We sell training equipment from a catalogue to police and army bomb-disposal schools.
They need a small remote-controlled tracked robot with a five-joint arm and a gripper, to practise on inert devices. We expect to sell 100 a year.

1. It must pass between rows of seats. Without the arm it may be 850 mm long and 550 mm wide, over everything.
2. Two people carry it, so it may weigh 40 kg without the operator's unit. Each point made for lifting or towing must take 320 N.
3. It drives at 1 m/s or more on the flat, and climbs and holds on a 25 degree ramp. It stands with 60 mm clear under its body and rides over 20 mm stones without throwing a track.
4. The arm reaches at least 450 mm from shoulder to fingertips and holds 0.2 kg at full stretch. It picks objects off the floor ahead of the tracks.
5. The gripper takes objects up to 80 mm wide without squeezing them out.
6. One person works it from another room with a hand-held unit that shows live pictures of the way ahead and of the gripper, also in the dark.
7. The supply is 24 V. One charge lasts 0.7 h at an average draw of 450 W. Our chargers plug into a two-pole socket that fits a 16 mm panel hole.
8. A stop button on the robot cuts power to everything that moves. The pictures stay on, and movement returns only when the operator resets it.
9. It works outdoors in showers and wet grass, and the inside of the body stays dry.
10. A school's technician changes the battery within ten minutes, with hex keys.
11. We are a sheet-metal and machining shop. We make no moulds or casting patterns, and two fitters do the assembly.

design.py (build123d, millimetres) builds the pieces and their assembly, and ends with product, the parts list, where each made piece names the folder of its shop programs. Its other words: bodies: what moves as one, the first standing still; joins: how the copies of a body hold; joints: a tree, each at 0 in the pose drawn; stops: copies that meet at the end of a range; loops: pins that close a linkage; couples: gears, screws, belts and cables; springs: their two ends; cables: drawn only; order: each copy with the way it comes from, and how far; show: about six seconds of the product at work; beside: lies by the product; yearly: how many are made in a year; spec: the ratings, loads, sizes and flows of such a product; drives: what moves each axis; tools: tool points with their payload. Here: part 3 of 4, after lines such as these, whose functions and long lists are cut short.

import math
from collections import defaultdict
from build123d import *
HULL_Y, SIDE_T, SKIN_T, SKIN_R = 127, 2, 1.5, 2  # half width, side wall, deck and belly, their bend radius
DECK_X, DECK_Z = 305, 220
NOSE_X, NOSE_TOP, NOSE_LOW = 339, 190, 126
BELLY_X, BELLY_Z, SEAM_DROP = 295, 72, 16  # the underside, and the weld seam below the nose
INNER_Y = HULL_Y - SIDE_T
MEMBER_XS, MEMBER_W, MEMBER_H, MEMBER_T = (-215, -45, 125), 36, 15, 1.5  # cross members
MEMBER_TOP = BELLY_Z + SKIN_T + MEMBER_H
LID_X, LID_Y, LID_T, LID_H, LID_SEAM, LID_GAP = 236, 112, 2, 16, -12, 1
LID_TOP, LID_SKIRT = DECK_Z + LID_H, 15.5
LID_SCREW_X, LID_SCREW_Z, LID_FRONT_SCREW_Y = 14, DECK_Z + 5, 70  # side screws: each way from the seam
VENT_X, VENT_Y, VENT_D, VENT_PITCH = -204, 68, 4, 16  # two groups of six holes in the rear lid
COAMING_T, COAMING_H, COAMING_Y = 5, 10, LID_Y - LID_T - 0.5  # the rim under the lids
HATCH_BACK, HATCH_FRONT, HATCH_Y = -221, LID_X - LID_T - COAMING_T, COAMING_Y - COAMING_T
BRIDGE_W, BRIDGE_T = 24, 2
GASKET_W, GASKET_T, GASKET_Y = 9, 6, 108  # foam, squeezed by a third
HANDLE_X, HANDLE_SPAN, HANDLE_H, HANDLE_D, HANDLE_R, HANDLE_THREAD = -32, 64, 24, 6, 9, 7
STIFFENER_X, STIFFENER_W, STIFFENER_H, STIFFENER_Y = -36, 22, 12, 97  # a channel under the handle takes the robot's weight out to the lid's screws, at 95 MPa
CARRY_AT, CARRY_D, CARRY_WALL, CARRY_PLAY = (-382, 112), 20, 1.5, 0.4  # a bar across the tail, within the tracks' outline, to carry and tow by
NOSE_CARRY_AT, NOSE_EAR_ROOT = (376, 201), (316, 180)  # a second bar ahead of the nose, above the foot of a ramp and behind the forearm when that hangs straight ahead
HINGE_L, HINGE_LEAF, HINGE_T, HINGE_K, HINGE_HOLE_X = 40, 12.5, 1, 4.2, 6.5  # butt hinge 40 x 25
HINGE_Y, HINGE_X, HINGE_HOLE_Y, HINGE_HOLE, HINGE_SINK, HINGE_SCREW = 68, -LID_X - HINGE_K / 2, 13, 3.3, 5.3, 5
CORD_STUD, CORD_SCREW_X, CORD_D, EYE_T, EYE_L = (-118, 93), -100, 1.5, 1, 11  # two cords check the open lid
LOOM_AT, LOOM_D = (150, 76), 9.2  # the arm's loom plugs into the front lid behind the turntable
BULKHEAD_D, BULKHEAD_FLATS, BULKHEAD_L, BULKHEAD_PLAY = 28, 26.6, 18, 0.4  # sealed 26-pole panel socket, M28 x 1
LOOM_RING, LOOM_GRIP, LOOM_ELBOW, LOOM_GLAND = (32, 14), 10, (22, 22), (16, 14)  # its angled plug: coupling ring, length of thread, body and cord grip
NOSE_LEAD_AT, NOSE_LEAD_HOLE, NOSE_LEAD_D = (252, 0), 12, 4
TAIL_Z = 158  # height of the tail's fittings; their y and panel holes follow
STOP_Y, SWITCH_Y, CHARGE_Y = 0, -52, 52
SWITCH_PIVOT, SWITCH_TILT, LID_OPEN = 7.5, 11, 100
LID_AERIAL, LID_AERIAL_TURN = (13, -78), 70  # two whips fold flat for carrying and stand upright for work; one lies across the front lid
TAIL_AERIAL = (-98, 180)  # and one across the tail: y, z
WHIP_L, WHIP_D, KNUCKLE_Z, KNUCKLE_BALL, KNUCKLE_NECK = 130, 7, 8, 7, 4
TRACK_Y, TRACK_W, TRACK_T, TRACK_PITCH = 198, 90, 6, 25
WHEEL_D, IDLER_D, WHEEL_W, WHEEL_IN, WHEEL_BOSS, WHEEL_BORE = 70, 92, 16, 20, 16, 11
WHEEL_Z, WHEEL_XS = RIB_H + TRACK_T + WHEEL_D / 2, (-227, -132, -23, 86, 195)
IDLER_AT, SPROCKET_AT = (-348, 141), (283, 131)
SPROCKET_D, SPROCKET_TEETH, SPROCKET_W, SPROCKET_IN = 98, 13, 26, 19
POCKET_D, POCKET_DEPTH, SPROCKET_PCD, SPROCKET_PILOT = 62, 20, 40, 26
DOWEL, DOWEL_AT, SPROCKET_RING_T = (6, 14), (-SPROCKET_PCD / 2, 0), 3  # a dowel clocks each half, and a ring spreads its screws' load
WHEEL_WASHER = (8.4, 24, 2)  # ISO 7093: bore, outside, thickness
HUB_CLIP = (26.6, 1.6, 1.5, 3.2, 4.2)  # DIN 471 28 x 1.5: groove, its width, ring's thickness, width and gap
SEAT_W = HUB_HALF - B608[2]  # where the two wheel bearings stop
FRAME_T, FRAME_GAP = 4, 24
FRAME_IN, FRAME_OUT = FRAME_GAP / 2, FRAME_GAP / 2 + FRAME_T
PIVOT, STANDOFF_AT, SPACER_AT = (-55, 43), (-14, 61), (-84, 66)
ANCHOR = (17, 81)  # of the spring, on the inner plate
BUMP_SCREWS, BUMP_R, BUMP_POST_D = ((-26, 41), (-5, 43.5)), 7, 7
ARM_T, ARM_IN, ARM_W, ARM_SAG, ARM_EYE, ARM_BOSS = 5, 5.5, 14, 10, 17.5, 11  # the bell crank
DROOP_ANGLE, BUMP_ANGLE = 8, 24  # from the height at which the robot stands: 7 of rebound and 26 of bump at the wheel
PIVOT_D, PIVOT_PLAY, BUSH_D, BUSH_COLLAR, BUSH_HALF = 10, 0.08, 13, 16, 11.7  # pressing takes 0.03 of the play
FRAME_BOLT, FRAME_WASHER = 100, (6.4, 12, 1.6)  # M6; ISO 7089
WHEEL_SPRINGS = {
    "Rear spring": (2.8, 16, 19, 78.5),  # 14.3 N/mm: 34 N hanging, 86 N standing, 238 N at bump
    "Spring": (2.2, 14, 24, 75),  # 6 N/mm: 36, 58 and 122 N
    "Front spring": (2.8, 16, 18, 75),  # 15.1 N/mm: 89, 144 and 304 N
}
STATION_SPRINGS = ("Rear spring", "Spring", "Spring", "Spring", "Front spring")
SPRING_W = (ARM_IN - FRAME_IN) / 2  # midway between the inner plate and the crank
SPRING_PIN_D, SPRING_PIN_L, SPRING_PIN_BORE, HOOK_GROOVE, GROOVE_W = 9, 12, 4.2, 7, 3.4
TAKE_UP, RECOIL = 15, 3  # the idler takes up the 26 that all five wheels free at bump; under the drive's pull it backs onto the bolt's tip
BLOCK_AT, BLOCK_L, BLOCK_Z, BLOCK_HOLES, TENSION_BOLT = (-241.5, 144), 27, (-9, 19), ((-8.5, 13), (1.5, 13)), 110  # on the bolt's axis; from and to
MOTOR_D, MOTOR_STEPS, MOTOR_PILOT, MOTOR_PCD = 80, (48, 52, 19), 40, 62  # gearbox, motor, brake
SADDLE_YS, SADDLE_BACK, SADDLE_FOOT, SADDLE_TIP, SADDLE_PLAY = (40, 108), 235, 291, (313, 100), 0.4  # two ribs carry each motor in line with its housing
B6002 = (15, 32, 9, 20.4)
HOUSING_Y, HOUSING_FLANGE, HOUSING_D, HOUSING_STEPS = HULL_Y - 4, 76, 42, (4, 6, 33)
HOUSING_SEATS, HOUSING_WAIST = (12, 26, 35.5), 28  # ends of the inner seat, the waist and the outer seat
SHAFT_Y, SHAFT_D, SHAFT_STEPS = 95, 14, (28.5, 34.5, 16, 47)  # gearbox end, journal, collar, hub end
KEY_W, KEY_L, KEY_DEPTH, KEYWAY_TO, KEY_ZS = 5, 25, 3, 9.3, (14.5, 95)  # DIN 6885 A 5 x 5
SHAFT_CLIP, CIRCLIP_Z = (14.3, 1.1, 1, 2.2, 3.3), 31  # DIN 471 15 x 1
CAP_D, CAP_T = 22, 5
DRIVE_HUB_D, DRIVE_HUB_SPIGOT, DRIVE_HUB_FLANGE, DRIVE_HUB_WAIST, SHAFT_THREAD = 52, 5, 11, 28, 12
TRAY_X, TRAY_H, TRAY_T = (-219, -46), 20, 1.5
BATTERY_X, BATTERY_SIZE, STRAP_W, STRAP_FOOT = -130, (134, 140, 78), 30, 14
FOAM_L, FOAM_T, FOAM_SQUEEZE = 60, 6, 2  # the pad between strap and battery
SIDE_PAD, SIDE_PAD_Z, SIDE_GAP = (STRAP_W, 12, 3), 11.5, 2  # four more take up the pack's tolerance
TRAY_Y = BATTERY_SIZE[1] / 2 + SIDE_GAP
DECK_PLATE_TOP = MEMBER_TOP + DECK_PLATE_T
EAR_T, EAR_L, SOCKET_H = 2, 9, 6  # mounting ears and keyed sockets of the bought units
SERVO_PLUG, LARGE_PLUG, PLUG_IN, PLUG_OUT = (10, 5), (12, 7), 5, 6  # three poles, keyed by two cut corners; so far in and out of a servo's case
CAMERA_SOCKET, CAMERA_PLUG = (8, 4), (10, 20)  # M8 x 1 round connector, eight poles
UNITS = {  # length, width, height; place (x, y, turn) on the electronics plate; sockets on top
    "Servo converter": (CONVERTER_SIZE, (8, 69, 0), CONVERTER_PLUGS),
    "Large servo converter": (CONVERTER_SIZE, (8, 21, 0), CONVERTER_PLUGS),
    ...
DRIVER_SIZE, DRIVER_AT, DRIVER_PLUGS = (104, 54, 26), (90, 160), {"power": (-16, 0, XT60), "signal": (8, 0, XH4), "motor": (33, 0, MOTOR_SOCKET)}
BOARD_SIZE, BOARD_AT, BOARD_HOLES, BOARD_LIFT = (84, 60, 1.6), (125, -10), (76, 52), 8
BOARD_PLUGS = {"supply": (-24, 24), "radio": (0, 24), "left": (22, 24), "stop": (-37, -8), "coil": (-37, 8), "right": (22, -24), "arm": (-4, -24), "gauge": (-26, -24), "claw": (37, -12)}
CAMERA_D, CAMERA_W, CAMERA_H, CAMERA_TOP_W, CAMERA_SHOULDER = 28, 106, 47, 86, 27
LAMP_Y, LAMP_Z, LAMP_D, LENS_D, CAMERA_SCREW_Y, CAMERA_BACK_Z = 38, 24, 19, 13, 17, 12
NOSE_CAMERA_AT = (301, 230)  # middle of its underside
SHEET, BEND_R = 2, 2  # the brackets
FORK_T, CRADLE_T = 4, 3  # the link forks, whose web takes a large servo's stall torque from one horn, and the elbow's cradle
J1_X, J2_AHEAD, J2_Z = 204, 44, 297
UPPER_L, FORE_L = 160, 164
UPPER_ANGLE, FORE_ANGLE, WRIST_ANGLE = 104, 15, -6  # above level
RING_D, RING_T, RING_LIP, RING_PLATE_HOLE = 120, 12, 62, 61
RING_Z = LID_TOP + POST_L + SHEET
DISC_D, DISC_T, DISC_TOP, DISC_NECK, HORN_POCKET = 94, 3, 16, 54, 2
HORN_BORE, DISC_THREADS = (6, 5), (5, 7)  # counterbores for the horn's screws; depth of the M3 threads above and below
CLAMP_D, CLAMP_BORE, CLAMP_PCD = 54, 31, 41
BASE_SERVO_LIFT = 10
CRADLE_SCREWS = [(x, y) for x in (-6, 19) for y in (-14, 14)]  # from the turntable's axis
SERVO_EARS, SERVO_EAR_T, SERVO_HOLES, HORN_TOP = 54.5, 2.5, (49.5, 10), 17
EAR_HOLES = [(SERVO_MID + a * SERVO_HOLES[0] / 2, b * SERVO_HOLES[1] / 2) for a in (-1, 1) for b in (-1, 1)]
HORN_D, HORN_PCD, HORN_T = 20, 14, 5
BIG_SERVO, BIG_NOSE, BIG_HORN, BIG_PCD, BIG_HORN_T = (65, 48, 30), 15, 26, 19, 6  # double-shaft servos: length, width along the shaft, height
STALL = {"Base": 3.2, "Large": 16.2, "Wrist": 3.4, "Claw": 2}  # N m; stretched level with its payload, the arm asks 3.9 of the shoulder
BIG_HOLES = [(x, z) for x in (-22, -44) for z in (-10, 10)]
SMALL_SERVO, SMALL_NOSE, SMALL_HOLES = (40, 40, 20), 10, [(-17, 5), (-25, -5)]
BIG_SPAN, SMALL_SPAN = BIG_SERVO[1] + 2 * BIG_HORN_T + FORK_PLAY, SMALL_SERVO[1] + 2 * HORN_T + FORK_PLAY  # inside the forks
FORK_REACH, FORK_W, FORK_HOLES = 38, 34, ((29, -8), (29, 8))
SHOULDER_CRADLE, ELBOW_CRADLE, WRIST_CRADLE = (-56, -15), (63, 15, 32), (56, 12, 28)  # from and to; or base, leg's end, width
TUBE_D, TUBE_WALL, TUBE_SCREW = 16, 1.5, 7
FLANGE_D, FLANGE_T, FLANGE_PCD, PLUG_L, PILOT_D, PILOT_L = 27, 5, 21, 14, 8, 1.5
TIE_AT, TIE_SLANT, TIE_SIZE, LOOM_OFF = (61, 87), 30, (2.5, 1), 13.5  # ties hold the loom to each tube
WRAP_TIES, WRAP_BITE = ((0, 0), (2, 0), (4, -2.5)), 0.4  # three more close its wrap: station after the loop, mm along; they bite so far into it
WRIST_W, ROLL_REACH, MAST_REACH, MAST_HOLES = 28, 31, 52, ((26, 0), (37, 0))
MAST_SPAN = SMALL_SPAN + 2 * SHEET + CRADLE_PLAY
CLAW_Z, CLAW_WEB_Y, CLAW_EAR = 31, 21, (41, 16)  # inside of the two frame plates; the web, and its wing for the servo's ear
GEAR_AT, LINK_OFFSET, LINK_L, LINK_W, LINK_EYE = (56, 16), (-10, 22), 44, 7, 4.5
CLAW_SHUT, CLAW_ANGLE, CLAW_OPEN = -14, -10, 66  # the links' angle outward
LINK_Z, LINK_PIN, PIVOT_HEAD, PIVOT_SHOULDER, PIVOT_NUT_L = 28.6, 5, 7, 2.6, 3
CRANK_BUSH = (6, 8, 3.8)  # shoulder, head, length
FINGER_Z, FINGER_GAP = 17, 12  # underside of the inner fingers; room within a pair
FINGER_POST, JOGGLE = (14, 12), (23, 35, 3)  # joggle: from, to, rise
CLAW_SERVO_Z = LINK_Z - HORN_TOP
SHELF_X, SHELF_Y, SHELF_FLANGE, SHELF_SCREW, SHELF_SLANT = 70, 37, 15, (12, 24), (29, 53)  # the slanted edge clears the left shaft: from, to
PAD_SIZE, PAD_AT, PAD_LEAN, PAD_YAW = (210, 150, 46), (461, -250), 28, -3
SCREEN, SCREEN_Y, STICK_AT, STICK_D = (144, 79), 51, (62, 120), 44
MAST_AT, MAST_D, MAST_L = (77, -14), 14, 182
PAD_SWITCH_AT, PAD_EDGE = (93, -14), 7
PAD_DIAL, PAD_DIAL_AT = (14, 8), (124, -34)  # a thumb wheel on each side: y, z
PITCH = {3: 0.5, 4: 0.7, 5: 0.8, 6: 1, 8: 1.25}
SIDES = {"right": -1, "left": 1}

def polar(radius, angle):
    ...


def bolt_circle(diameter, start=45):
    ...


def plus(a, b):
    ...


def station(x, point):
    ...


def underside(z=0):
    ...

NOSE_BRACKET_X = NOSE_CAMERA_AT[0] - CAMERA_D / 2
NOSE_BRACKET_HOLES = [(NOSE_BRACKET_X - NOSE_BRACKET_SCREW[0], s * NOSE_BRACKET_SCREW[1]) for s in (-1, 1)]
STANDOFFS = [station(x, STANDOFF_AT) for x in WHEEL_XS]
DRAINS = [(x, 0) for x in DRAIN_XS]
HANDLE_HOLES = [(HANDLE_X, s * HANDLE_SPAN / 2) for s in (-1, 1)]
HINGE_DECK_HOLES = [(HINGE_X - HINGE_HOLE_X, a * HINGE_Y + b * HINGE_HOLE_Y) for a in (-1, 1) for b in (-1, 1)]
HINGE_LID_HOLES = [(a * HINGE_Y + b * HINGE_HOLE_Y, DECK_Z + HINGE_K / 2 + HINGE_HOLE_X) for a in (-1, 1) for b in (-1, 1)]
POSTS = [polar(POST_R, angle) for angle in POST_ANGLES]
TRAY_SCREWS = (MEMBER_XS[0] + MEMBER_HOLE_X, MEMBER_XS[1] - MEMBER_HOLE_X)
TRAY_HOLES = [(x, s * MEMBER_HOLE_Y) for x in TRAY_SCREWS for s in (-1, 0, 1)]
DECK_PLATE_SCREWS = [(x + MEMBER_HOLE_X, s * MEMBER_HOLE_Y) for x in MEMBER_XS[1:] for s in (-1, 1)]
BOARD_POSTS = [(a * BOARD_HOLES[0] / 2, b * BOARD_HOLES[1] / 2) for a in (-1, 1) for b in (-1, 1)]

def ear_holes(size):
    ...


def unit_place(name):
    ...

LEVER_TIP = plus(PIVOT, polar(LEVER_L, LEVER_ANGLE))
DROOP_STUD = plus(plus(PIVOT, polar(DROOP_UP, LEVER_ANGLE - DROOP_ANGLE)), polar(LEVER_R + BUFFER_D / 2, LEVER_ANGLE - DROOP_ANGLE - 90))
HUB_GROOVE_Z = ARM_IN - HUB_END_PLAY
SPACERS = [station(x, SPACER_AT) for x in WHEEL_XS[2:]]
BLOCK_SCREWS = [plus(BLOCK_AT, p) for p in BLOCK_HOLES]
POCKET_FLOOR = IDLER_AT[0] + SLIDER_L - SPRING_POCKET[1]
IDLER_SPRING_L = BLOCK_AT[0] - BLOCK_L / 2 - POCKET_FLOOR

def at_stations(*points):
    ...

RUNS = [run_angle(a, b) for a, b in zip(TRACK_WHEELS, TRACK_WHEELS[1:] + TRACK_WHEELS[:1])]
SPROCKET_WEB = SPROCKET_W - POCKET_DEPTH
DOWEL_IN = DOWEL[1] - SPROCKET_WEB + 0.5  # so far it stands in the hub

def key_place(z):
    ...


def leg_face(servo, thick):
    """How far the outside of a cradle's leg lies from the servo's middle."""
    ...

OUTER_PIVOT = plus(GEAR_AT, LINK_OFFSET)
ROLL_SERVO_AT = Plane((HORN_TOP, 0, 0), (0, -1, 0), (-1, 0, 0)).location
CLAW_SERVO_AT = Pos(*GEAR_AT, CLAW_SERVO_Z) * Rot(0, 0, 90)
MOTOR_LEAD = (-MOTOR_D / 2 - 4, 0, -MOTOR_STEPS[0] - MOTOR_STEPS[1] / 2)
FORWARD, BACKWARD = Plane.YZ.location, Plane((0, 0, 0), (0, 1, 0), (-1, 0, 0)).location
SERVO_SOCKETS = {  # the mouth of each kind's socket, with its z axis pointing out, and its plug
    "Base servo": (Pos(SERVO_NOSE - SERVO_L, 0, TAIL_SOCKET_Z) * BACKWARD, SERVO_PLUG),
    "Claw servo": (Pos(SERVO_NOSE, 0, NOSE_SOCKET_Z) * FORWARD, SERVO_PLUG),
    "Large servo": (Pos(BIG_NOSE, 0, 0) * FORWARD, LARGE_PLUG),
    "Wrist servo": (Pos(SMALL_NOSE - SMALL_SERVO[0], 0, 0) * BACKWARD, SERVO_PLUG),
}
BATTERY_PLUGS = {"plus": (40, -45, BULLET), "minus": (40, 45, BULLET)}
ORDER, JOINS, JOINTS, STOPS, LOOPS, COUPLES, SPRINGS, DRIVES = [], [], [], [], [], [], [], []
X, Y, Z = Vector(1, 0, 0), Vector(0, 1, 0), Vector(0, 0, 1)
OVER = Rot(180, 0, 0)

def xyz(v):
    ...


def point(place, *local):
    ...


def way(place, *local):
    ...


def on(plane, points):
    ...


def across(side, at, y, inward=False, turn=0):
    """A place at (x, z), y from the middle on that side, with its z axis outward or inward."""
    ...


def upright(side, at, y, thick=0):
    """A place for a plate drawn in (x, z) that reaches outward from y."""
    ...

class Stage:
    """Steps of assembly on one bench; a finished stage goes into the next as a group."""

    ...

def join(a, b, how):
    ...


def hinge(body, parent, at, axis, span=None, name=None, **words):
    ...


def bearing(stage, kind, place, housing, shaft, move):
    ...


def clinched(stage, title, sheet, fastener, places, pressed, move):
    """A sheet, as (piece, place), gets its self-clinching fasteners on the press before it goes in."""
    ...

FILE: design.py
def weld_hull(robot):
    """MIG: the outer seams are ground smooth; the coaming is welded from the hatch side only, clear of its threads."""
    tub = Stage("hull weldment")
    belly = tub.fit("Hull belly", Pos())
    for k, x in enumerate(MEMBER_XS, 1):
        nuts = [Pos(*p, MEMBER_TOP - MEMBER_T) * OVER for p in TRAY_HOLES + DECK_PLATE_SCREWS if abs(p[0] - x) < MEMBER_W]
        join(clinched(tub, f"cross member {k}", ("Cross member", Pos(x, 0, BELLY_Z + SKIN_T)), "Clinch nut M4", nuts, Z * -20, [Z * 50]), belly, "weld")
    for rib in tub.fit_all("Motor saddle", [upright(side, (0, 0), y, SIDE_T) for side in SIDES.values() for y in SADDLE_YS], Z * 50):
        join(rib, belly, "weld")
    nuts = [Pos(*p, DECK_Z - SKIN_T) * OVER for p in HINGE_DECK_HOLES + NOSE_BRACKET_HOLES]
    deck = clinched(tub, "deck", ("Hull deck", Pos()), "Clinch nut M3", nuts, Z * -10, [Z * 120])
    join(deck, belly, "weld")
    walls = []
    for name, side in SIDES.items():
        studs = [driver_place(side) * Pos(*p, -SIDE_T) for p in ear_holes(DRIVER_SIZE)]
        panel = Stage(f"{name} side")
        wall = clinched(panel, f"{name} wall", ("Hull side", upright(side, (0, 0), INNER_Y, SIDE_T)), "Clinch stud", studs, Y * side * 15, [])
        for disc in panel.fit_all("Wall disc", [across(side, p, INNER_Y, True) for p in STANDOFFS], Y * side * -20):  # centred by a stepped pin while it is welded
            join(disc, wall, "weld")
        tub.take(panel, Y * side * 20)
        join(wall, belly, "weld")
        join(wall, deck, "weld")
        walls.append(wall)
    for bar in tub.fit_all("Carrying bar", [across(1, at, -HULL_Y) for at in (CARRY_AT, NOSE_CARRY_AT)], Y * (2 * HULL_Y + 10)):
        for wall in walls:
            join(bar, wall, "weld")
    rails = tub.fit_all("Coaming rail", [upright(side, (0, DECK_Z), HATCH_Y, COAMING_T) for side in SIDES.values()], Z * 20)
    bars = [tub.fit(f"{end} coaming bar", Plane.YZ.offset(x).location * Pos(0, DECK_Z), Z * 20) for end, x in (("Rear", HATCH_BACK - COAMING_T), ("Front", HATCH_FRONT))]
    bridge = tub.fit("Coaming bridge", Pos(LID_SEAM, 0, DECK_Z + COAMING_H - BRIDGE_T), Z * 20)
    for name in rails + bars:
        join(name, deck, "weld")
    for rail in rails:
        join(bridge, rail, "weld")
    robot.take(tub)
    for bung in robot.fit_all("Drain plug", on(Plane.XY.offset(BELLY_Z), DRAINS), Z * -20):
        join(bung, belly, "snap")


def build_drive(robot, name, side):
    """Gearmotor, bearing housing with its shaft, and the twin sprocket of one side."""
    body, out = f"{name} sprocket", Y * side

    def at(y, inward=False):
        return across(side, SPROCKET_AT, y, inward, RUNS[0])

    flange = across(side, SPROCKET_AT, INNER_Y)
    motor = robot.fit_unit([("Gearmotor case", flange, "hull"), ("Gearmotor output", at(INNER_Y), body)], out * -10, X * -105, out * -17, Z * 180)
    cartridge = Stage(f"{name} drive cartridge", body)
    housing = cartridge.fit("Bearing housing", across(side, SPROCKET_AT, HOUSING_Y), body="hull")
    outer = bearing(cartridge, "Drive bearing", at(HOUSING_Y + HOUSING_SEATS[1]), "hull", body, out * 25)
    shaft = cartridge.fit("Drive shaft", at(SHAFT_Y), out * 80)
    inner = bearing(cartridge, "Drive bearing", at(HOUSING_Y + HOUSING_SEATS[0] - B6002[2]), "hull", body, out * -45)
    join(cartridge.fit("Shaft circlip", at(SHAFT_Y + CIRCLIP_Z - SHAFT_CLIP[2]), out * -35), shaft, "snap")
    seal = cartridge.fit("Shaft seal", across(side, SPROCKET_AT, HOUSING_Y + sum(HOUSING_STEPS), True), out * 70, body="hull")
    for key in cartridge.fit_all("Key", [at(SHAFT_Y) * key_place(z).location for z in KEY_ZS], way(at(0), 40, 0, 0)):
        join(key, shaft, "press")
    for pressed in (outer[0], inner[0], seal):
        join(pressed, housing, "press")
    for pressed in (outer[1], inner[1]):
        join(pressed, shaft, "press")
    robot.take(cartridge, out * 40)
    robot.screw("cap", 6, 20, [flange * Pos(*p, SIDE_T + HOUSING_STEPS[1]) for p in bolt_circle(MOTOR_PCD)], bright=True)
    wheel = Stage(f"{name} twin sprocket", body)
    hub = wheel.fit("Sprocket hub", at(TRACK_Y))
    halves = []
    for inward in (False, True):
        place = at(TRACK_Y, inward) * Pos(0, 0, SPROCKET_IN)
        join(wheel.fit("Dowel", place * Pos(*DOWEL_AT, -DOWEL_IN), way(place, 0, 0, 15)), hub, "press")
        halves.append(wheel.fit("Sprocket", place, way(place, 0, 0, 15)))
        wheel.fit("Sprocket ring", place * Pos(0, 0, SPROCKET_WEB), way(place, 0, 0, 25))
        wheel.screw("button", 5, 20, [place * Pos(*p, SPROCKET_WEB + SPROCKET_RING_T) for p in bolt_circle(SPROCKET_PCD)], bright=True)
    robot.take(wheel, out * 80)
    end = at(TRACK_Y + SPROCKET_IN + DRIVE_HUB_SPIGOT)
    robot.fit("Shaft cap", end, out * 30, body=body)
    robot.screw("cap", 6, 16, [end * Pos(0, 0, CAP_T)], body, True)  # the key takes the torque, so nothing turns under this screw
    hinge(body, "hull", at(TRACK_Y).position, Y)
    DRIVES.append({"joint": body, "by": motor, "rated": 7.2, "peak": 14, "speed": 1440, "brake": True})
    return halves


def fit_axle(stage, side, at, carrier, housing, body):
    """A live axle and its two 608 bearings, pressed into the carrier."""
    axle = stage.fit("Axle", across(side, at, TRACK_Y), Y * side * 70, body=body)
    for inward in (False, True):
        place = across(side, at, TRACK_Y, inward) * Pos(0, 0, SEAT_W)
        join(bearing(stage, "Wheel bearing", place, housing, body, way(place, 0, 0, 50))[0], carrier, "press")
    hinge(body, housing, across(side, at, TRACK_Y).position, Y)
    return axle

def fit_wheels(stage, piece, side, at, body):
    names = []
    for inward in (False, True):
        place = across(side, at, TRACK_Y, inward)
        half = Stage(f"{body} {'inner' if inward else 'outer'} half", body)
        names.append(half.fit(piece, place))
        join(half.fit("Wheel sleeve", place, way(place, 0, 0, -25)), names[-1], "press")
        stage.take(half, way(place, 0, 0, 45))
        stage.fit("Wheel washer", place * Pos(0, 0, WHEEL_IN + WHEEL_W), way(place, 0, 0, 20), body=body)
        stage.fit("Locknut M8", place * Pos(0, 0, WHEEL_IN + WHEEL_W + WHEEL_WASHER[2]), way(place, 0, 0, 20), body=body)
    return names


def build_track_frame(robot, name, side):
    """Two plates with the arms of five sprung wheels and the slider of the sprung idler between them."""
    frame, out = Stage(f"{name} track frame"), Y * side

    def at(points, w, inward=False):
        return [across(side, p, TRACK_Y + w, inward) for p in points]

    plate = frame.fit("Inner plate", upright(side, (0, 0), TRACK_Y - FRAME_OUT, FRAME_T))
    for standoff in frame.fit_all("Frame standoff", at(STANDOFFS, -FRAME_OUT, True), out * -40):
        join(standoff, plate, "press")
    frame.fit_all("Pivot pin", at(at_stations(PIVOT), -FRAME_IN), out * 20)
    frame.screw("button", 6, 12, at(at_stations(PIVOT), -FRAME_OUT, True), bright=True)
    frame.fit_all("Plate spacer", at(SPACERS, -FRAME_IN), out * 30)
    frame.screw("button", 5, 12, at(SPACERS, -FRAME_OUT, True), bright=True)
    frame.fit_all("Spring anchor", at(at_stations(ANCHOR), -FRAME_IN), out * 30)
    frame.fit_all("Bump post", at(at_stations(*BUMP_SCREWS), -FRAME_IN), out * 30)
    frame.screw("button", 4, 10, at(at_stations(ANCHOR, *BUMP_SCREWS), -FRAME_OUT, True), bright=True)
    cranks = []
    for k, x in enumerate(WHEEL_XS, 1):
        body, centre = f"{name} arm {k}", (x, WHEEL_Z)
        arm = Stage(f"{name} swing arm {k}", body)
        cranks.append(arm.fit("Swing arm", upright(side, centre, TRACK_Y + ARM_IN, ARM_T)))
        hub = arm.fit("Wheel hub", across(side, centre, TRACK_Y), out * 25)
        bush = arm.fit("Arm bush", across(side, station(x, PIVOT), TRACK_Y - BUSH_HALF), out * 25)
        join(hub, cranks[-1], "glue")
        join(bush, cranks[-1], "press")
        join(arm.fit("Hub circlip", across(side, centre, TRACK_Y + HUB_GROOVE_Z - HUB_CLIP[2]), out * -20), hub, "snap")
        pin = across(side, station(x, LEVER_TIP), TRACK_Y + ARM_IN, True)
        arm.fit("Spring pin", pin, out * -20)
        arm.screw("button", 4, 16, [pin * Pos(0, 0, SPRING_PIN_L)], bright=True)
        hinge(body, "hull", across(side, station(x, PIVOT), TRACK_Y).position, -Y, [-DROOP_ANGLE, BUMP_ANGLE])
        fit_axle(arm, side, centre, hub, body, f"{name} wheel {k}")
        frame.take(arm, out * 70)
    rubbers = frame.fit_all("Bump stop", [upright(side, (x, WHEEL_Z), TRACK_Y) for x in WHEEL_XS], out * 30)
    carriage = Stage(f"{name} idler slider", f"{name} slider")
    slider = carriage.fit("Idler slider", upright(side, IDLER_AT, TRACK_Y))
    JOINTS.append({"name": carriage.body, "type": "slide", "on": "hull", "moves": carriage.body, "at": xyz(across(side, IDLER_AT, TRACK_Y).position), "axis": xyz(-X), "range": [-RECOIL, TAKE_UP]})
    fit_axle(carriage, side, IDLER_AT, slider, carriage.body, f"{name} idler")
    floor = Pos(POCKET_FLOOR, side * TRACK_Y, BLOCK_AT[1]) * FORWARD
    spring = carriage.fit("Idler spring", floor, X * 50)
    SPRINGS.append({"copy": spring, "from": [carriage.body, xyz(floor.position)], "to": ["hull", xyz(point(floor, 0, 0, IDLER_SPRING_L))]})
    frame.take(carriage, out * 70)
    cover = Stage(f"{name} outer plate")
    cover.fit("Outer plate", upright(side, (0, 0), TRACK_Y + FRAME_IN, FRAME_T))
    studs = cover.fit_all("Droop stud", at(at_stations(DROOP_STUD), FRAME_IN, True), out * -20)
    cover.screw("button", 5, 10, at(at_stations(DROOP_STUD), FRAME_OUT), bright=True)
    buffers = cover.fit_all("Droop buffer", at(at_stations(DROOP_STUD), FRAME_IN, True), out * -20)
    for buffer, stud in zip(buffers, studs):
        join(buffer, stud, "glue")
    frame.take(cover, out * 50)
    pivots = at(at_stations(PIVOT), FRAME_OUT)
    frame.screw("button", 6, 12, [pivots.pop(1)], bright=True)  # low, since the rear wheel passes over it
    frame.screw("cap", 6, 12, pivots, bright=True)
    frame.screw("button", 5, 12, at(SPACERS, FRAME_OUT), bright=True)
    frame.screw("button", 4, 10, at(at_stations(*BUMP_SCREWS), FRAME_OUT), bright=True)
    for k, (x, kind) in enumerate(zip(WHEEL_XS, STATION_SPRINGS), 1):  # hooked from above, now that the droop studs hold the cranks
        tip, anchor = [across(side, station(x, p), TRACK_Y + SPRING_W).position for p in (LEVER_TIP, ANCHOR)]
        pull, hook = (anchor - tip).normalized(), HOOK_GROOVE / 2 + WHEEL_SPRINGS[kind][0]
        ends = tip - pull * hook, anchor + pull * hook
        spring = frame.fit(kind, Plane(ends[0], pull.cross(Y), pull).location, Z * 60)
        SPRINGS.append({"copy": spring, "from": [f"{name} arm {k}", xyz(ends[0])], "to": ["hull", xyz(ends[1])]})
    block = Pos(BLOCK_AT[0], side * TRACK_Y, BLOCK_AT[1])
    frame.fit("Tension block", block * Plane.XZ.location, Z * 40)  # the idler's spring is held back meanwhile
    for w, inward in ((-FRAME_OUT, True), (FRAME_OUT, False)):
        frame.screw("button", 5, 12, at(BLOCK_SCREWS, w, inward), bright=True)
    backstop = Stage(f"{name} tension bolt")  # it guides the spring; with the track on it is run in to touch, backed off by the recoil and locked
    bolt = backstop.fit("Tension bolt", floor * Pos(0, 0, RECOIL + TENSION_BOLT))
    backstop.fit("Tension nut", block * Pos(BLOCK_L / 2, 0, 0) * FORWARD, X * -100)
    frame.take(backstop, X * 100)
    STOPS.append({"joint": carriage.body, "at": -RECOIL, "between": [slider, bolt]})
    STOPS.append({"joint": carriage.body, "at": TAKE_UP, "between": [slider, plate]})
    wheels = {f"{name} idler": fit_wheels(frame, "Idler wheel", side, IDLER_AT, f"{name} idler")}
    for k, x in enumerate(WHEEL_XS):
        wheels[f"{name} wheel {k + 1}"] = fit_wheels(frame, "Road wheel", side, (x, WHEEL_Z), f"{name} wheel {k + 1}")
        STOPS.append({"joint": f"{name} arm {k + 1}", "at": -DROOP_ANGLE, "between": [cranks[k], buffers[k]]})
        STOPS.append({"joint": f"{name} arm {k + 1}", "at": BUMP_ANGLE, "between": [cranks[k], rubbers[k]]})
    robot.take(frame, out * 130)
    for k, seat in enumerate(at(STANDOFFS, FRAME_OUT), 1):  # the frame hangs on its spigots meanwhile
        fixing = Stage(f"{name} frame bolt {k}")
        fixing.fit("Frame washer", seat)
        fixing.screw("cap", 6, FRAME_BOLT, [seat * Pos(0, 0, FRAME_WASHER[2])], bright=True)
        robot.take(fixing, out * (FRAME_BOLT + 20))
    return wheels


def driver_place(side):
    return across(side, DRIVER_AT, INNER_Y, True)


def tail(y, z=TAIL_Z):
    return Plane((-NOSE_X, y, z), (0, 0, 1), (-1, 0, 0)).location


BATTERY_AT = Pos(BATTERY_X, 0, MEMBER_TOP + TRAY_T)
BOARD_PLACE = Pos(*BOARD_AT, DECK_PLATE_TOP + BOARD_LIFT)
NOSE_CAMERA_PLACE = Pos(NOSE_CAMERA_AT[0], 0, NOSE_CAMERA_AT[1])
AERIALS = {"lid": Pos(*LID_AERIAL, LID_TOP) * Rot(0, 0, LID_AERIAL_TURN), "tail": tail(*TAIL_AERIAL) * Rot(0, 0, 90)}  # a folded whip lies along x


def fit_aerial(stage, name, wall, axis, *nut_moves):
    """A whip on its panel; a quarter turn about the axis stands it upright."""
    place, body = AERIALS[name], f"{name} aerial"
    knuckle = place * Pos(0, 0, KNUCKLE_Z)
    unit = stage.fit_unit([("Aerial base", place, "hull"), ("Aerial", knuckle * Rot(0, 90, 0), body)], way(place, 0, 0, 20))
    stage.fit("Panel nut M6", place * Pos(0, 0, -wall) * OVER, *nut_moves)
    hinge(body, "hull", knuckle.position, way(place, *axis), [0, 90], holds_by=unit)


def fit_camera(stage, place, *moves):
    glass = [("Lamp glass", (CAMERA_D / 2 - 4.5, s * LAMP_Y), None) for s in (-1, 1)] + [("Lens glass", (CAMERA_D / 2, 0), None)]
    parts = [(piece, place * Pos(x, y, LAMP_Z) * Plane.YZ.location, body) for piece, (x, y), body in glass]
    return stage.fit_unit([("Camera case", place, None), *parts], *moves)[0]


def camera_socket(place):
    return place * Pos(-CAMERA_D / 2, 0, CAMERA_BACK_Z) * BACKWARD


def fit_side_pads(stage, holder, axis, half):
    for out in (axis, -axis):
        place = BATTERY_AT * Plane(out * half + Z * SIDE_PAD_Z, out.cross(Z), -out).location
        join(stage.fit("Side pad", place, out * -20), holder, "glue")


def fit_electrics(robot):
    behind = Pos(0, 0, -SKIN_T) * OVER
    robot.fit_unit([("Stop button body", tail(STOP_Y), None), ("Stop button head", tail(STOP_Y), "stop button")], X * -35)
    JOINTS.append({"name": "stop button", "type": "slide", "on": "hull", "moves": "stop button", "at": xyz(tail(STOP_Y).position), "axis": xyz(X), "range": [0, 4], "holds_by": ["Stop button body-1", "Stop button head-1"]})
    robot.fit("Panel nut M16", tail(STOP_Y) * behind, X * 130, Z * 90)
    lever = tail(SWITCH_Y) * Pos(0, 0, SWITCH_PIVOT) * Rot(0, -SWITCH_TILT, 0)
    switch = robot.fit_unit([("Main switch body", tail(SWITCH_Y), None), ("Main switch lever", lever, "main switch")], X * 150, Z * 90)
    hinge("main switch", "hull", lever.position, way(lever, 0, 1, 0), [0, 2 * SWITCH_TILT], holds_by=switch)
    robot.fit("Panel nut M12", tail(SWITCH_Y), X * -35)
    robot.fit("Charge socket", tail(CHARGE_Y), X * 140, Z * 90)
    robot.fit("Panel nut M16", tail(CHARGE_Y), X * -20)
    robot.fit("Charge cap", tail(CHARGE_Y), X * -20)
    fit_aerial(robot, "tail", SKIN_T, (0, 0, -1), X * 130, Z * 90)
    for side in SIDES.values():
        robot.fit("Motor driver", driver_place(side), Y * side * -30, Z * 110)
        robot.fit_all("Locknut M3", [driver_place(side) * Pos(*p, EAR_T) for p in ear_holes(DRIVER_SIZE)], Y * side * -40, Z * 90)
    plate = Stage("electronics")
    plate.fit("Electronics plate", Pos(0, 0, MEMBER_TOP))
    for name in UNITS:
        plate.fit(name, unit_place(name), Z * 50)
    plate.screw("button", 3, 5, [unit_place(name) * Pos(*p, EAR_T) for name, (size, _, _) in UNITS.items() for p in ear_holes(size)])
    plate.fit_all("Board standoff", [BOARD_PLACE * Pos(*p, -BOARD_LIFT) for p in BOARD_POSTS], Z * 50)
    plate.fit("Control board", BOARD_PLACE, Z * 50)
    plate.screw("button", 3, 5, [BOARD_PLACE * Pos(*p, BOARD_SIZE[2]) for p in BOARD_POSTS])
    robot.take(plate, Z * 8, X * 48, Z * 150)
    robot.screw("button", 4, 8, on(Plane.XY.offset(DECK_PLATE_TOP), DECK_PLATE_SCREWS))
    tray = Stage("battery tray")
    fit_side_pads(tray, tray.fit("Battery tray", Pos(0, 0, MEMBER_TOP)), Y, TRAY_Y)
    robot.take(tray, Z * 150)
    robot.screw("button", 4, 8, on(Plane.XY.offset(MEMBER_TOP + TRAY_T), [p for p in TRAY_HOLES if p[1]]))
    robot.fit("Battery", BATTERY_AT, Z * 150)
    strap = Stage("battery strap")
    hat = strap.fit("Battery strap", BATTERY_AT)
    join(strap.fit("Battery pad", BATTERY_AT * Pos(0, 0, BATTERY_SIZE[2] - FOAM_SQUEEZE), Z * -90), hat, "glue")
    fit_side_pads(strap, hat, X, BATTERY_SIZE[0] / 2 + SIDE_GAP)
    robot.take(strap, Z * 150)
    robot.screw("button", 4, 8, on(Plane.XY.offset(MEMBER_TOP + 2 * TRAY_T), [(x, 0) for x in TRAY_SCREWS]))
    head = Stage("nose camera")
    head.fit("Nose bracket", Pos(NOSE_BRACKET_X, 0, DECK_Z))
    fit_camera(head, NOSE_CAMERA_PLACE, X * 20)
    back = Plane((NOSE_BRACKET_X - SHEET, 0, NOSE_CAMERA_AT[1] + CAMERA_BACK_Z), (0, 1, 0), (-1, 0, 0))
    head.screw("button", 3, 6, on(back, [(s * CAMERA_SCREW_Y, 0) for s in (-1, 1)]))
    robot.take(head, Z * 30)
    robot.screw("button", 3, 6, on(Plane.XY.offset(DECK_Z + SHEET), NOSE_BRACKET_HOLES))
    robot.fit("Camera plug", camera_socket(NOSE_CAMERA_PLACE), X * -20)
    join(robot.fit("Lead grommet", Pos(*NOSE_LEAD_AT, DECK_Z), Z * 20), "Hull deck-1", "snap")


def cord_eyes(side):
    """Where a check cord's eyes lie: under the lid, and on the coaming's inner face."""
    return Pos(CORD_STUD[0], side * CORD_STUD[1], LID_TOP - LID_T) * OVER, across(side, (CORD_SCREW_X, LID_SCREW_Z), HATCH_Y, True)


def fit_rear_lid(robot):
    for side in SIDES.values():
        eye = cord_eyes(side)[1]
        robot.fit("Cord eye", eye, Y * side * -10, Z * 30)
        robot.screw("button", 3, 6, [eye * Pos(0, 0, EYE_T)])
    leaves = []
    for s in (-1, 1):
        pin = Pos(HINGE_X, s * HINGE_Y, DECK_Z + HINGE_K / 2)
        flat = Pos(0, 0, -HINGE_K / 2)
        leaves.append(robot.fit_unit([("Hinge fixed leaf", pin * flat, None), ("Hinge moving leaf", pin * Rot(0, -90, 0) * flat, "rear lid")], Z * 20))
    robot.fit_all("Short hinge screw", on(Plane.XY.offset(DECK_Z + HINGE_T), HINGE_DECK_HOLES), Z * 20)
    lid = Stage("rear lid", "rear lid")
    eyes = [cord_eyes(side)[0] for side in SIDES.values()]
    cover = clinched(lid, "rear lid's pan", ("Rear lid", Pos()), "Clinch stud", [eye * Pos(0, 0, -LID_T) for eye in eyes], Z * 15, [])
    join(lid.fit("Lid stiffener", Pos(STIFFENER_X, 0, LID_TOP - LID_T), Z * -30), cover, "weld")
    skirt = on(Plane((-LID_X - HINGE_T, 0, 0), (0, -1, 0), (-1, 0, 0)), HINGE_LID_HOLES)
    for nut in lid.fit_all("Clinch nut M3", [place * Pos(0, 0, -HINGE_T - LID_T) * OVER for place in skirt], X * 8):
        join(nut, cover, "press")
    lid.fit_all("Cord eye", eyes, Z * -20)
    lid.fit_all("Locknut M3", [eye * Pos(0, 0, EYE_T) for eye in eyes], Z * -20)
    for patch in lid.fit_all("Vent membrane", [Pos(VENT_X, s * VENT_Y, LID_TOP - LID_T) * OVER for s in (-1, 1)], Z * -20):
        join(patch, cover, "glue")
    join(lid.fit("Rear gasket", Pos(0, 0, LID_TOP - LID_T - GASKET_T), Z * -20), cover, "glue")
    lid.fit("Handle", Pos(HANDLE_X, 0, LID_TOP), Z * 20)
    lid.screw("button", 3, 10, on(underside(LID_TOP - 2 * LID_T), HANDLE_HOLES))
    robot.take(lid, Z * 30)
    robot.fit_all("Short hinge screw", skirt, X * -15, body="rear lid")
    free = {}
    for name, side in SIDES.items():
        body, place = f"{name} lid screw", across(side, (LID_SEAM - LID_SCREW_X, LID_SCREW_Z), LID_Y)
        robot.screw("button", 4, 8, [place], body, True)
        free[body] = 12 * 360
        JOINTS.append({"name": body, "type": "screw", "on": "hull", "moves": body, "at": xyz(place.position), "axis": xyz(Y * side), "pitch": PITCH[4], "range": [0, free[body]], "comes_out": True})
    hinge("rear lid", "hull", pin.position, -Y, [0, LID_OPEN], after=free, holds_by="hand")
    STOPS.append({"joint": "rear lid", "at": LID_OPEN, "between": leaves[0]})  # the cords come taut here and take the load


# ---- The arm's frames: at each joint, x runs along the next link
J1 = Pos(J1_X, 0, 0)
SHOULDER = Pos(J1_X + J2_AHEAD, 0, J2_Z)
UPPER = SHOULDER * Rot(0, -UPPER_ANGLE, 0)
ELBOW = UPPER * Pos(UPPER_L, 0, 0)
FORE = ELBOW * Rot(0, UPPER_ANGLE - FORE_ANGLE, 0)
WRIST = FORE * Pos(FORE_L, 0, 0)
HAND = WRIST * Rot(0, FORE_ANGLE - WRIST_ANGLE, 0)
CLAW = HAND * Pos(ROLL_REACH + SHEET, 0, 0)
WRIST_CAMERA_PLACE = HAND * Pos(0, 0, MAST_REACH + SHEET)
BASE_SERVO_AT = J1 * Pos(0, 0, LID_TOP + BASE_SERVO_LIFT)
BULKHEAD_AT = Pos(*LOOM_AT, LID_TOP - LID_T)
SERVOS = {  # each joint's servo: its kind, its place, and the body that carries its case
    "base": ("Base servo", BASE_SERVO_AT, "hull"),
    "shoulder": ("Large servo", SHOULDER, "base"),
    "elbow": ("Large servo", ELBOW, "shoulder"),
    "wrist": ("Wrist servo", WRIST, "elbow"),
    "roll": ("Claw servo", CLAW * ROLL_SERVO_AT, "roll"),
    "claw": ("Claw servo", CLAW * CLAW_SERVO_AT, "roll"),
}


def side_screws(stage, frame, points, y, length, body=None):
    """M3 screws into both sides of a joint, at points (x, z) of its frame."""
    for side in SIDES.values():
        stage.screw("button", 3, length, [frame * across(side, p, y) for p in points], body)


def servo_mouth(joint):
    kind, place, _ = SERVOS[joint]
    return place * SERVO_SOCKETS[kind][0]


def servo_drive(joint, parent, frame, axis, span, by, stall, speed):
    """Rated is what a servo holds for any time, a quarter of its stall torque. The range is the servo's; the controller keeps the arm off the nose camera and the hull."""
    hinge(joint, parent, frame.position, way(frame, *axis), span)
    DRIVES.append({"joint": joint, "by": by, "rated": round(stall / 4, 2), "peak": stall, "speed": speed})


def build_link(body, frame, length, tube, cradle, servo, next_body):
    """Fork, tube and the cradle with the next joint's servo."""
    link, end = Stage(body, body), frame * Pos(length, 0, 0)
    (cradle, sizes, thick), (kind, size, holes) = cradle, servo
    screws = {SHEET: 6, CRADLE_T: 8, FORK_T: 8}  # their length through each thickness
    ahead = way(frame, 1, 0, 0)
    link.fit("Link fork", frame)
    hubs = []
    for hub, behind in ((frame * Pos(FORK_REACH + FORK_T, 0, 0) * FORWARD, None), (end * Pos(-sizes[0], 0, 0) * BACKWARD, cradle)):
        web = thick if behind else FORK_T
        hubs.append(link.fit("Tube hub", hub, ahead * 25))
        if behind:
            link.fit(behind, end, ahead * 10)
        link.screw("button", 3, screws[web], [hub * Pos(*p, -web) * OVER for p in bolt_circle(FLANGE_PCD)])
        if not behind:
            tube = link.fit(tube, hub * Pos(0, 0, FLANGE_T), ahead * 20)
        for side in SIDES.values():
            link.screw("button", 3, 6, [hub * across(side, (0, FLANGE_T + TUBE_SCREW), TUBE_D / 2)])
    for hub in hubs:
        join(hub, tube, "glue")
    turned = FORE if next_body == "elbow" else HAND
    by = link.fit_unit([(f"{kind} case", end, None), (f"{kind} horns", turned, next_body)], ahead * 50)
    side_screws(link, end, holes, leg_face(size, thick), screws[thick])
    return link, by


def fit_ear_screws(stage, heads, thread, length):
    """Four screws and locknuts through a standard servo's ears and a plate; heads is the face that the screws lie on."""
    nuts = heads * Pos(0, 0, -SERVO_EAR_T - SHEET) * OVER
    stage.screw("cap", thread, length, [heads * Pos(*p) for p in EAR_HOLES])
    stage.fit_all(f"Locknut M{thread}", [nuts * Pos(*p) * Rot(0, 0, 30) for p in EAR_HOLES], way(nuts, 0, 0, 8))


def fit_crank(claw, name, half):
    """A jaw's two outer links on their shaft, between the frame's plates."""
    body, axis, up = f"{name} crank", half * Pos(*OUTER_PIVOT, 0) * Rot(0, 0, CLAW_ANGLE), way(CLAW, 0, 0, 1)
    crank = Stage(body, body)
    shaft = crank.fit("Crank shaft", axis)
    for end in (axis, axis * OVER):
        join(crank.fit("Claw link", end * Pos(0, 0, LINK_Z), way(end, 0, 0, 10)), shaft, "press")
        LOOPS.append({"between": [body, f"{name} jaw"], "at": xyz(point(end, LINK_L, 0, LINK_Z + SHEET / 2)), "axis": xyz(up)})
    claw.take(crank, way(half, 0, 40, 0))
    for end in (axis, axis * OVER):
        bush = end * Pos(0, 0, LINK_Z + SHEET)
        claw.fit("Crank bush", bush, way(end, 0, 0, 10), body=body)
        claw.screw("button", 3, 10, [bush * Pos(0, 0, CRANK_BUSH[2])], body)
    hinge(body, "roll", axis.position, up)


def build_claw():
    """The claw's frame with both servos, its two jaws on parallel links, and the fork that carries it."""
    claw, ahead, up = Stage("claw", "roll"), way(CLAW, 1, 0, 0), way(CLAW, 0, 0, 1)
    claw.fit("Claw frame", CLAW)
    roll = claw.fit_unit([("Claw servo case", CLAW * ROLL_SERVO_AT, None), ("Claw servo horn", CLAW * ROLL_SERVO_AT, "wrist")], ahead * -35)
    fit_ear_screws(claw, CLAW * ROLL_SERVO_AT * Pos(0, 0, SERVO_EAR_T), 3, 10)
    servo_drive("roll", "wrist", CLAW, (1, 0, 0), [-90, 90], roll, STALL["Claw"], 90)
    shelf, crank = Stage("claw shelf", "roll"), CLAW * Pos(*GEAR_AT, 0) * Rot(0, 0, CLAW_ANGLE)
    shelf.fit("Claw shelf", CLAW)
    grip = shelf.fit_unit([("Claw servo case", CLAW * CLAW_SERVO_AT, None), ("Claw servo horn", crank * Pos(0, 0, CLAW_SERVO_Z), "claw")], up * -25)
    fit_ear_screws(shelf, CLAW * CLAW_SERVO_AT * OVER, 4, 12)  # M4 fills the ears' holes, and so locates the servo
    claw.take(shelf, ahead * 60)
    heads = [CLAW * Pos(HORN_TOP, s * SHELF_SCREW[0], SHELF_SCREW[1]) * BACKWARD for s in (-1, 1)]
    claw.screw("button", 3, 10, heads)
    claw.fit_all("Locknut M3", [head * Pos(0, 0, -2 * SHEET) * OVER for head in heads], ahead * 8)
    servo_drive("claw", "roll", crank, (0, 0, 1), [CLAW_SHUT - CLAW_ANGLE, CLAW_OPEN - CLAW_ANGLE], grip, STALL["Claw"], 80)
    driver = claw.fit("Drive sector", crank * Pos(0, 0, LINK_Z), ahead * 40, body="claw")
    claw.screw("button", 3, 5, [crank * Pos(*p, LINK_Z + SHEET) for p in bolt_circle(HORN_PCD)], "claw")
    tip = polar(LINK_L, CLAW_ANGLE)
    for name, half, rise in (("left", CLAW, 1), ("right", CLAW * OVER, -1)):  # the right jaw is the left one turned over
        jaw, at = f"{name} jaw", half * Pos(*plus(GEAR_AT, tip), 0)
        sector = "claw" if name == "left" else "idle sector"
        for level, s in (("upper", rise), ("lower", -rise)):
            place = half * Pos(*GEAR_AT, s * (LINK_Z + SHEET / 2) - SHEET / 2) * Rot(0, 0, CLAW_ANGLE)
            if level == "lower":
                body = f"{name} lower link"
                claw.fit("Claw link", place, ahead * 30, body=body)
                hinge(body, "roll", place.position, up)
                LOOPS.append({"between": [body, jaw], "at": xyz(point(place, LINK_L, 0, 0)), "axis": xyz(up)})
            elif name == "right":
                idler = claw.fit("Idle sector", place, up * -2.4, ahead * 45, body=sector)
                hinge(sector, "roll", place.position, up)
                COUPLES.append({"follows": sector, "drive": "claw", "ratio": -1, "between": [idler, driver]})
            else:
                continue
            face = half * Pos(*GEAR_AT, s * CLAW_Z) * Rot(90 - 90 * s, 0, 0)
            claw.fit("Pivot nut", face * OVER, way(half, 0, 0, s) * -2.8, way(half, 0, -6, 0), ahead * 40)
            claw.screw("button", 3, 6, [face * Pos(0, 0, SHEET)])
        fit_crank(claw, name, half)
        hinge(jaw, sector, at.position, up)
        pivots = [(0, 0), LINK_OFFSET]
        for s in (1, -1):
            outward, turn = way(half, 0, 0, s), Rot(90 - 90 * s, 0, 0)
            claw.fit_all("Pivot spacer", [at * Pos(*p, s * CLAW_Z) * turn * OVER for p in pivots], outward * -3, ahead * 60, body=jaw)
            inner = Stage(f"{name} inner finger {(3 - s) // 2}", jaw)
            inner.fit("Raised finger" if s > 0 else "Dropped finger", at * Pos(0, 0, s * (FINGER_Z + SHEET / 2) - SHEET / 2))
            inner.fit("Finger standoff", at * Pos(*FINGER_POST, s * (FINGER_Z + SHEET)) * turn, outward * 10)
            inner.screw("button", 3, 6, [at * Pos(*FINGER_POST, s * FINGER_Z) * turn * OVER])
            claw.take(inner, outward * -1, way(half, 60, 30, 0))
            claw.fit("Dropped finger" if s > 0 else "Raised finger", at * Pos(0, 0, s * (CLAW_Z + SHEET / 2) - SHEET / 2), outward * 10, body=jaw)
            claw.screw("button", 3, 6, [at * Pos(*FINGER_POST, s * (CLAW_Z + SHEET)) * turn], jaw)
        claw.fit_all("Claw post", [at * Pos(*p, -FINGER_Z) for p in pivots], way(half, 0, 50, 0), body=jaw)
        for s in (1, -1):
            claw.screw("button", 3, 25, [at * Pos(*p, s * (CLAW_Z + SHEET)) * Rot(90 - 90 * s, 0, 0) for p in pivots], jaw)
    claw.fit("Roll fork", HAND, ahead * -10, body="wrist")
    claw.screw("button", 3, 5, [HAND * Pos(ROLL_REACH, 0, 0) * BACKWARD * Pos(*p) for p in bolt_circle(HORN_PCD)], "wrist")
    return claw

def build_arm(robot):
    """The front lid, and on it the arm from the turntable outward."""
    lid = Stage("front lid")
    cover = lid.fit("Front lid", Pos())
    join(lid.fit("Front gasket", Pos(0, 0, LID_TOP - LID_T - GASKET_T), Z * -20), cover, "glue")
    lid.fit("Loom socket", BULKHEAD_AT, Z * -30)
    lid.fit("Panel nut M28", BULKHEAD_AT * Pos(0, 0, LID_T), Z * 30)
    fit_aerial(lid, "lid", LID_T, (0, -1, 0), Z * -20)
    lid.fit_all("Servo spacer", [J1 * Pos(*p, LID_TOP) for p in EAR_HOLES], Z * 20)
    by = lid.fit_unit([("Base servo case", BASE_SERVO_AT, None), ("Base servo horn", BASE_SERVO_AT, "base")], Z * 40)
    lid.screw("cap", 3, 20, [BASE_SERVO_AT * Pos(*p, SERVO_EAR_T) for p in EAR_HOLES])
    lid.fit_all("Locknut M3", [J1 * Pos(*p, LID_TOP - LID_T) * OVER * Rot(0, 0, 30) for p in EAR_HOLES], Z * -30)
    lid.fit_all("Turntable post", [J1 * Pos(*p, LID_TOP) for p in POSTS], Z * 30)
    lid.screw("button", 4, 8, [J1 * Pos(*p, LID_TOP - LID_T) * OVER for p in POSTS])
    servo_drive("base", "hull", BASE_SERVO_AT, (0, 0, 1), [-135, 135], by, STALL["Base"], 45)
    table, seat = Stage("turntable"), J1 * Pos(0, 0, RING_Z)
    table.fit("Turntable ring", seat)
    bearing(table, "Turntable bearing", seat, "hull", "base", Z * -15)
    table.fit("Turntable disc", seat, Z * 20, body="base")
    table.fit("Clamp ring", seat * Pos(0, 0, -SHEET), Z * -10, body="base")
    table.screw("button", 3, 8, [seat * Pos(*p, -SHEET) * OVER for p in bolt_circle(CLAMP_PCD, 0)], "base")
    table.fit("Ring plate", seat * Pos(0, 0, -SHEET), Z * -10)
    lid.take(table, Z * 20)
    lid.screw("cap", 4, 20, [seat * Pos(*p, RING_T) for p in POSTS])
    lid.screw("cap", 3, 12, [seat * Pos(*p, DISC_TOP - HORN_BORE[1]) for p in bolt_circle(HORN_PCD)], "base")
    lid.body = "base"
    lid.fit("Shoulder cradle", SHOULDER, Z * 20)
    lid.screw("button", 3, 6, [seat * Pos(*p, DISC_TOP + SHEET) for p in CRADLE_SCREWS])
    by = lid.fit_unit([("Large servo case", SHOULDER, None), ("Large servo horns", UPPER, "shoulder")], Z * 40)
    side_screws(lid, SHOULDER, BIG_HOLES, leg_face(BIG_SERVO, SHEET), 6)
    servo_drive("shoulder", "base", SHOULDER, (0, 1, 0), [-29, 151], by, STALL["Large"], 30)
    horns = BIG_SPAN / 2 + FORK_T
    upper, by = build_link("shoulder", UPPER, UPPER_L, "Upper tube", ("Elbow cradle", ELBOW_CRADLE, CRADLE_T), ("Large servo", BIG_SERVO, BIG_HOLES), "elbow")
    lid.take(upper, way(UPPER, 45, 0, 0))
    side_screws(lid, UPPER, bolt_circle(BIG_PCD), horns, 8, "shoulder")
    servo_drive("elbow", "shoulder", ELBOW, (0, 1, 0), [-138, 42], by, STALL["Large"], 45)
    fore, by = build_link("elbow", FORE, FORE_L, "Fore tube", ("Wrist cradle", WRIST_CRADLE, SHEET), ("Wrist servo", SMALL_SERVO, SMALL_HOLES), "wrist")
    lid.take(fore, way(FORE, 45, 0, 0))
    side_screws(lid, FORE, bolt_circle(BIG_PCD), horns, 8, "elbow")
    servo_drive("wrist", "elbow", WRIST, (0, 1, 0), [-73, 107], by, STALL["Wrist"], 60)
    lid.take(build_claw(), way(HAND, 40, 0, 0))
    side_screws(lid, HAND, bolt_circle(HORN_PCD)[2:], SMALL_SPAN / 2 + SHEET, 6, "wrist")  # the lower pair holds the claw while the camera's fork goes on
    head = Stage("wrist camera", "wrist")
    head.fit("Camera fork", HAND * Rot(0, -90, 0))
    fit_camera(head, WRIST_CAMERA_PLACE, way(HAND, 0, 0, 10))
    head.screw("button", 3, 6, [HAND * Pos(0, s * CAMERA_SCREW_Y, MAST_REACH) * OVER for s in (-1, 1)])
    lid.take(head, way(HAND, 0, 0, 40))
    side_screws(lid, HAND, bolt_circle(HORN_PCD)[:2], MAST_SPAN / 2 + SHEET, 8, "wrist")
    for joint, (kind, _, body) in SERVOS.items():  # the loom is made on the bench, with a plug at every end
        mouth, case = servo_mouth(joint), next(drive["by"][0] for drive in DRIVES if drive["joint"] == joint)
        join(lid.fit("Large servo plug" if kind == "Large servo" else "Servo plug", mouth, way(mouth, 0, 0, PLUG_IN + 3), body=body), case, "press")
    lid.fit("Camera plug", camera_socket(WRIST_CAMERA_PLACE), way(HAND, -20, 0, 0), body="wrist")
    lid.fit("Loom plug", BULKHEAD_AT * Pos(0, 0, BULKHEAD_L), Z * 20, body="hull")
    for frame, along, body, link in zip((UPPER, FORE), TIE_AT, ("shoulder", "elbow"), ("Upper", "Fore")):
        place = frame * Pos(along, 0, 0) * Rot(0, 90, 0)
        join(lid.fit(f"{link} cable tie", place, body=body, in_place="tied"), f"{link} tube-1", "tie")
    robot.take(lid, Z * 40)
    for side in SIDES.values():
        robot.screw("button", 4, 8, [across(side, (LID_SEAM + LID_SCREW_X, LID_SCREW_Z), LID_Y)], bright=True)
    robot.screw("button", 4, 8, on(Plane.YZ.offset(LID_X), [(s * LID_FRONT_SCREW_Y, LID_SCREW_Z) for s in (-1, 1)]))


def lay_controller(robot):
    cos, sin = polar(1, PAD_LEAN)
    face = Pos(*PAD_AT, PAD_EDGE * (1 - cos - sin) + PAD_SIZE[2] * sin) * Rot(0, 0, PAD_YAW) * Plane((0, 0, 0), (0, 1, 0), (cos, 0, sin)).location
    parts = [("Controller case", face), ("Controller screen", face * Pos(0, SCREEN_Y, -1))]
    for s in (-1, 1):
        parts.append(("Controller stick", face * Pos(s * STICK_AT[0], STICK_AT[1], -5)))
        parts += [(piece, face * Pos(s * MAST_AT[0], PAD_SIZE[1], MAST_AT[1]) * Rot(-90, 0, 0)) for piece in ("Controller socket", "Controller mast")]
        parts.append(("Controller dial", face * Pos(s * PAD_SIZE[0] / 2, *PAD_DIAL_AT) * Rot(0, s * 90, 0)))
        parts.append(("Controller switch", face * Pos(s * PAD_SWITCH_AT[0], PAD_SIZE[1], PAD_SWITCH_AT[1]) * Rot(-90, 0, 0)))
    return robot.fit_unit([(piece, place, None) for piece, place in parts], X * 150)


def build_robot():
    robot = Stage("robot")
    weld_hull(robot)
    sprockets = {name: build_drive(robot, name, side) for name, side in SIDES.items()}
    for name, side in SIDES.items():
        wheels = build_track_frame(robot, name, side)
        track = robot.fit("Track", upright(side, (0, 0), TRACK_Y), in_place="wound")  # endless, and worked over the wheels with the idler drawn in
        for k, (body, twins) in enumerate(wheels.items()):
            COUPLES.append({"follows": body, "drive": f"{name} sprocket", "between": [twins[k % 2], sprockets[name][k % 2]], "belt": track})
    fit_electrics(robot)
    build_arm(robot)
    fit_rear_lid(robot)
    controller = lay_controller(robot)
    ORDER.extend(robot.steps)
    return controller


CONTROLLER = build_robot()


# ---------------------------------------------------------------- cables
def bends(corners, radius):
    """Stations in the hull along a line through the corners, each bent to the radius or to what its legs allow."""
    corners = [Vector(c) for c in corners]
    legs = [b - a for a, b in zip(corners, corners[1:])]
    room = [leg.length / (1 if k in (0, len(legs) - 1) else 2) - 0.5 for k, leg in enumerate(legs)]
    stations = [(corners[0], legs[0])]
    for k, corner in enumerate(corners[1:-1]):
        a, b = legs[k].normalized(), legs[k + 1].normalized()
        half = math.radians(a.get_angle(b)) / 2
        reach = min(radius * math.tan(half), *room[k : k + 2])
        stations += [(corner - a * reach, a), (corner + (b - a).normalized() * reach * math.tan(half / 2), a + b), (corner + b * reach, b)]
    return [("hull", *station) for station in stations + [(corners[-1], legs[-1])]]


def hanging(first, *stations, last):
    """Stations (body, point) of a free length of cable; first and last are its directions at the ends."""
    points = [Vector(p) for _, p in stations]
    ways = [(b - a).normalized() + (c - b).normalized() for a, b, c in zip(points, points[1:], points[2:])]
    return [(body, p, w) for (body, _), p, w in zip(stations, points, [first, *ways, last])]


def cable(d, finish, stations):
    return {"d": d, "finish": finish, "through": [[body, xyz(p), xyz(w.normalized())] for body, p, w in stations]}


def plug(unit, name):
    """The mouth of a socket, with its z axis pointing out."""
    if unit == "Control board":
        return BOARD_PLACE * Pos(*BOARD_PLUGS[name], BOARD_SIZE[2])
    if unit == "Battery":
        place, size, plugs = BATTERY_AT, BATTERY_SIZE, BATTERY_PLUGS
    elif unit in SIDES:
        place, size, plugs = driver_place(SIDES[unit]), DRIVER_SIZE, DRIVER_PLUGS
    else:
        place, (size, _, plugs) = unit_place(unit), UNITS[unit]
    return place * Pos(*plugs[name][:2], size[2] + SOCKET_H)


def lead(d, finish, start, out, end, back, *corners):
    """A cable that leaves two sockets straight for out and back mm, with further corners between."""
    return cable(d, finish, bends([start.position, point(start, 0, 0, out), *corners, point(end, 0, 0, back), end.position], 4.5 * d))


def arch(d, finish, start, end, z):
    return lead(d, finish, start, z - start.position.Z, end, z - end.position.Z)


def behind_tail(y, depth, z=0):
    return tail(y) * Pos(z, 0, -depth) * OVER


def motor_plug(side):
    return across(side, SPROCKET_AT, INNER_Y) * Pos(*MOTOR_LEAD) * Rot(0, -90, 0)


def servo_plug(joint):
    return servo_mouth(joint) * Pos(0, 0, PLUG_OUT)


def servo_lead(d, finish, joint, first, *stations):
    """A branch of the loom that runs through the stations into that servo's plug."""
    end = servo_plug(joint)
    return cable(d, finish, hanging(first, *stations, (SERVOS[joint][2], end.position), last=way(end, 0, 0, -1)))


def check_cord(side):
    """Wire rope from the rear lid to the coaming; it hangs in a loop beside the battery while the lid is shut."""
    start, end = [point(eye, -EYE_L, 0, CORD_D + 0.2) for eye in cord_eyes(side)]
    loop = [(body, (x, side * y, z)) for body, x, y, z in (("rear lid", -144, 93, 221), ("rear lid", -150, 95, 180), ("hull", -138, 98, 148), ("hull", -123, 101, 174), ("hull", -121, 102, 214))]
    return cable(CORD_D, "stainless steel", hanging(-X, ("rear lid", start), *loop, ("hull", end), last=X))


RED, DARK, ORANGE, GREY = "red plastic", "black rubber", "orange plastic", "grey plastic"
LANE = 84  # leads to the tail run beside the battery, so that it lifts out
LOOM_FOOT = point(BULKHEAD_AT, -LOOM_ELBOW[0] / 2 - LOOM_GLAND[1], 0, BULKHEAD_L + LOOM_ELBOW[1])
LOOM_LOOP = [(99, 83, 270), (63, 107, 255), (33, 99, 248), (20, 76, 255), (33, 51, 275), (92, 56, 304)]
LOOM_TIES = [point(frame, along, LOOM_OFF, 0) for frame, along in zip((UPPER, FORE), TIE_AT)]
LOOM_TOP, LOOM_WAYS = (300, 14, 504), (Vector(2, 1, 1.2), Vector(1, -1, 2), Vector(0, 1, 2))  # where it branches; its direction at both ties and there
NOSE_PLUG, WRIST_PLUG = [camera_socket(place) * Pos(0, 0, CAMERA_PLUG[1]) for place in (NOSE_CAMERA_PLACE, WRIST_CAMERA_PLACE)]
CLAW_BRANCH = point(HAND, -WRIST_W / 2, 0, 42)  # here the two claw leads leave their sleeve
SERVO_LEAD, LARGE_LEAD, BRANCH_D = 2.5, 3.5, 5  # three cores of 0.34 mm2 and of 0.75 mm2

# The loom is fast at its plug on the lid and at both ties, and each joint has its own slack, which bows out to the left of the arm
#   base and shoulder: 400 from the plug to the upper tie, where 300 is the most that they need;
#   elbow: 200 from tie to tie, 186 with the arm straight; wrist: 180 from the fore tie to the camera, 165 round the wrist at 107 degrees.
LOOM = hanging(-X, ("hull", LOOM_FOOT), *[("hull", p) for p in LOOM_LOOP], ("base", (159, 22, 315)), ("shoulder", (209, 11, 342)), ("shoulder", LOOM_TIES[0]), last=LOOM_WAYS[0])[:-1] + hanging(
    LOOM_WAYS[0], *[("shoulder", p) for p in (LOOM_TIES[0], (244, 24, 369), (239, 72, 412))], *[("elbow", p) for p in ((251, 72, 438), (286, 25, 460), LOOM_TIES[1])], last=LOOM_WAYS[1]
) + [("elbow", Vector(LOOM_TOP), LOOM_WAYS[2])]


def tie_wrap():
    """Ties that keep the loom's wrap closed, with their tails up."""
    ties = Stage("wrap ties")
    for k, shift in WRAP_TIES:
        body, at, along = LOOM[len(LOOM_LOOP) + k]
        ties.fit("Wrap tie", Plane(at, along.cross(Z).cross(along), along).offset(shift).location, body=body, in_place="tied")
    ORDER.extend(ties.steps)


tie_wrap()
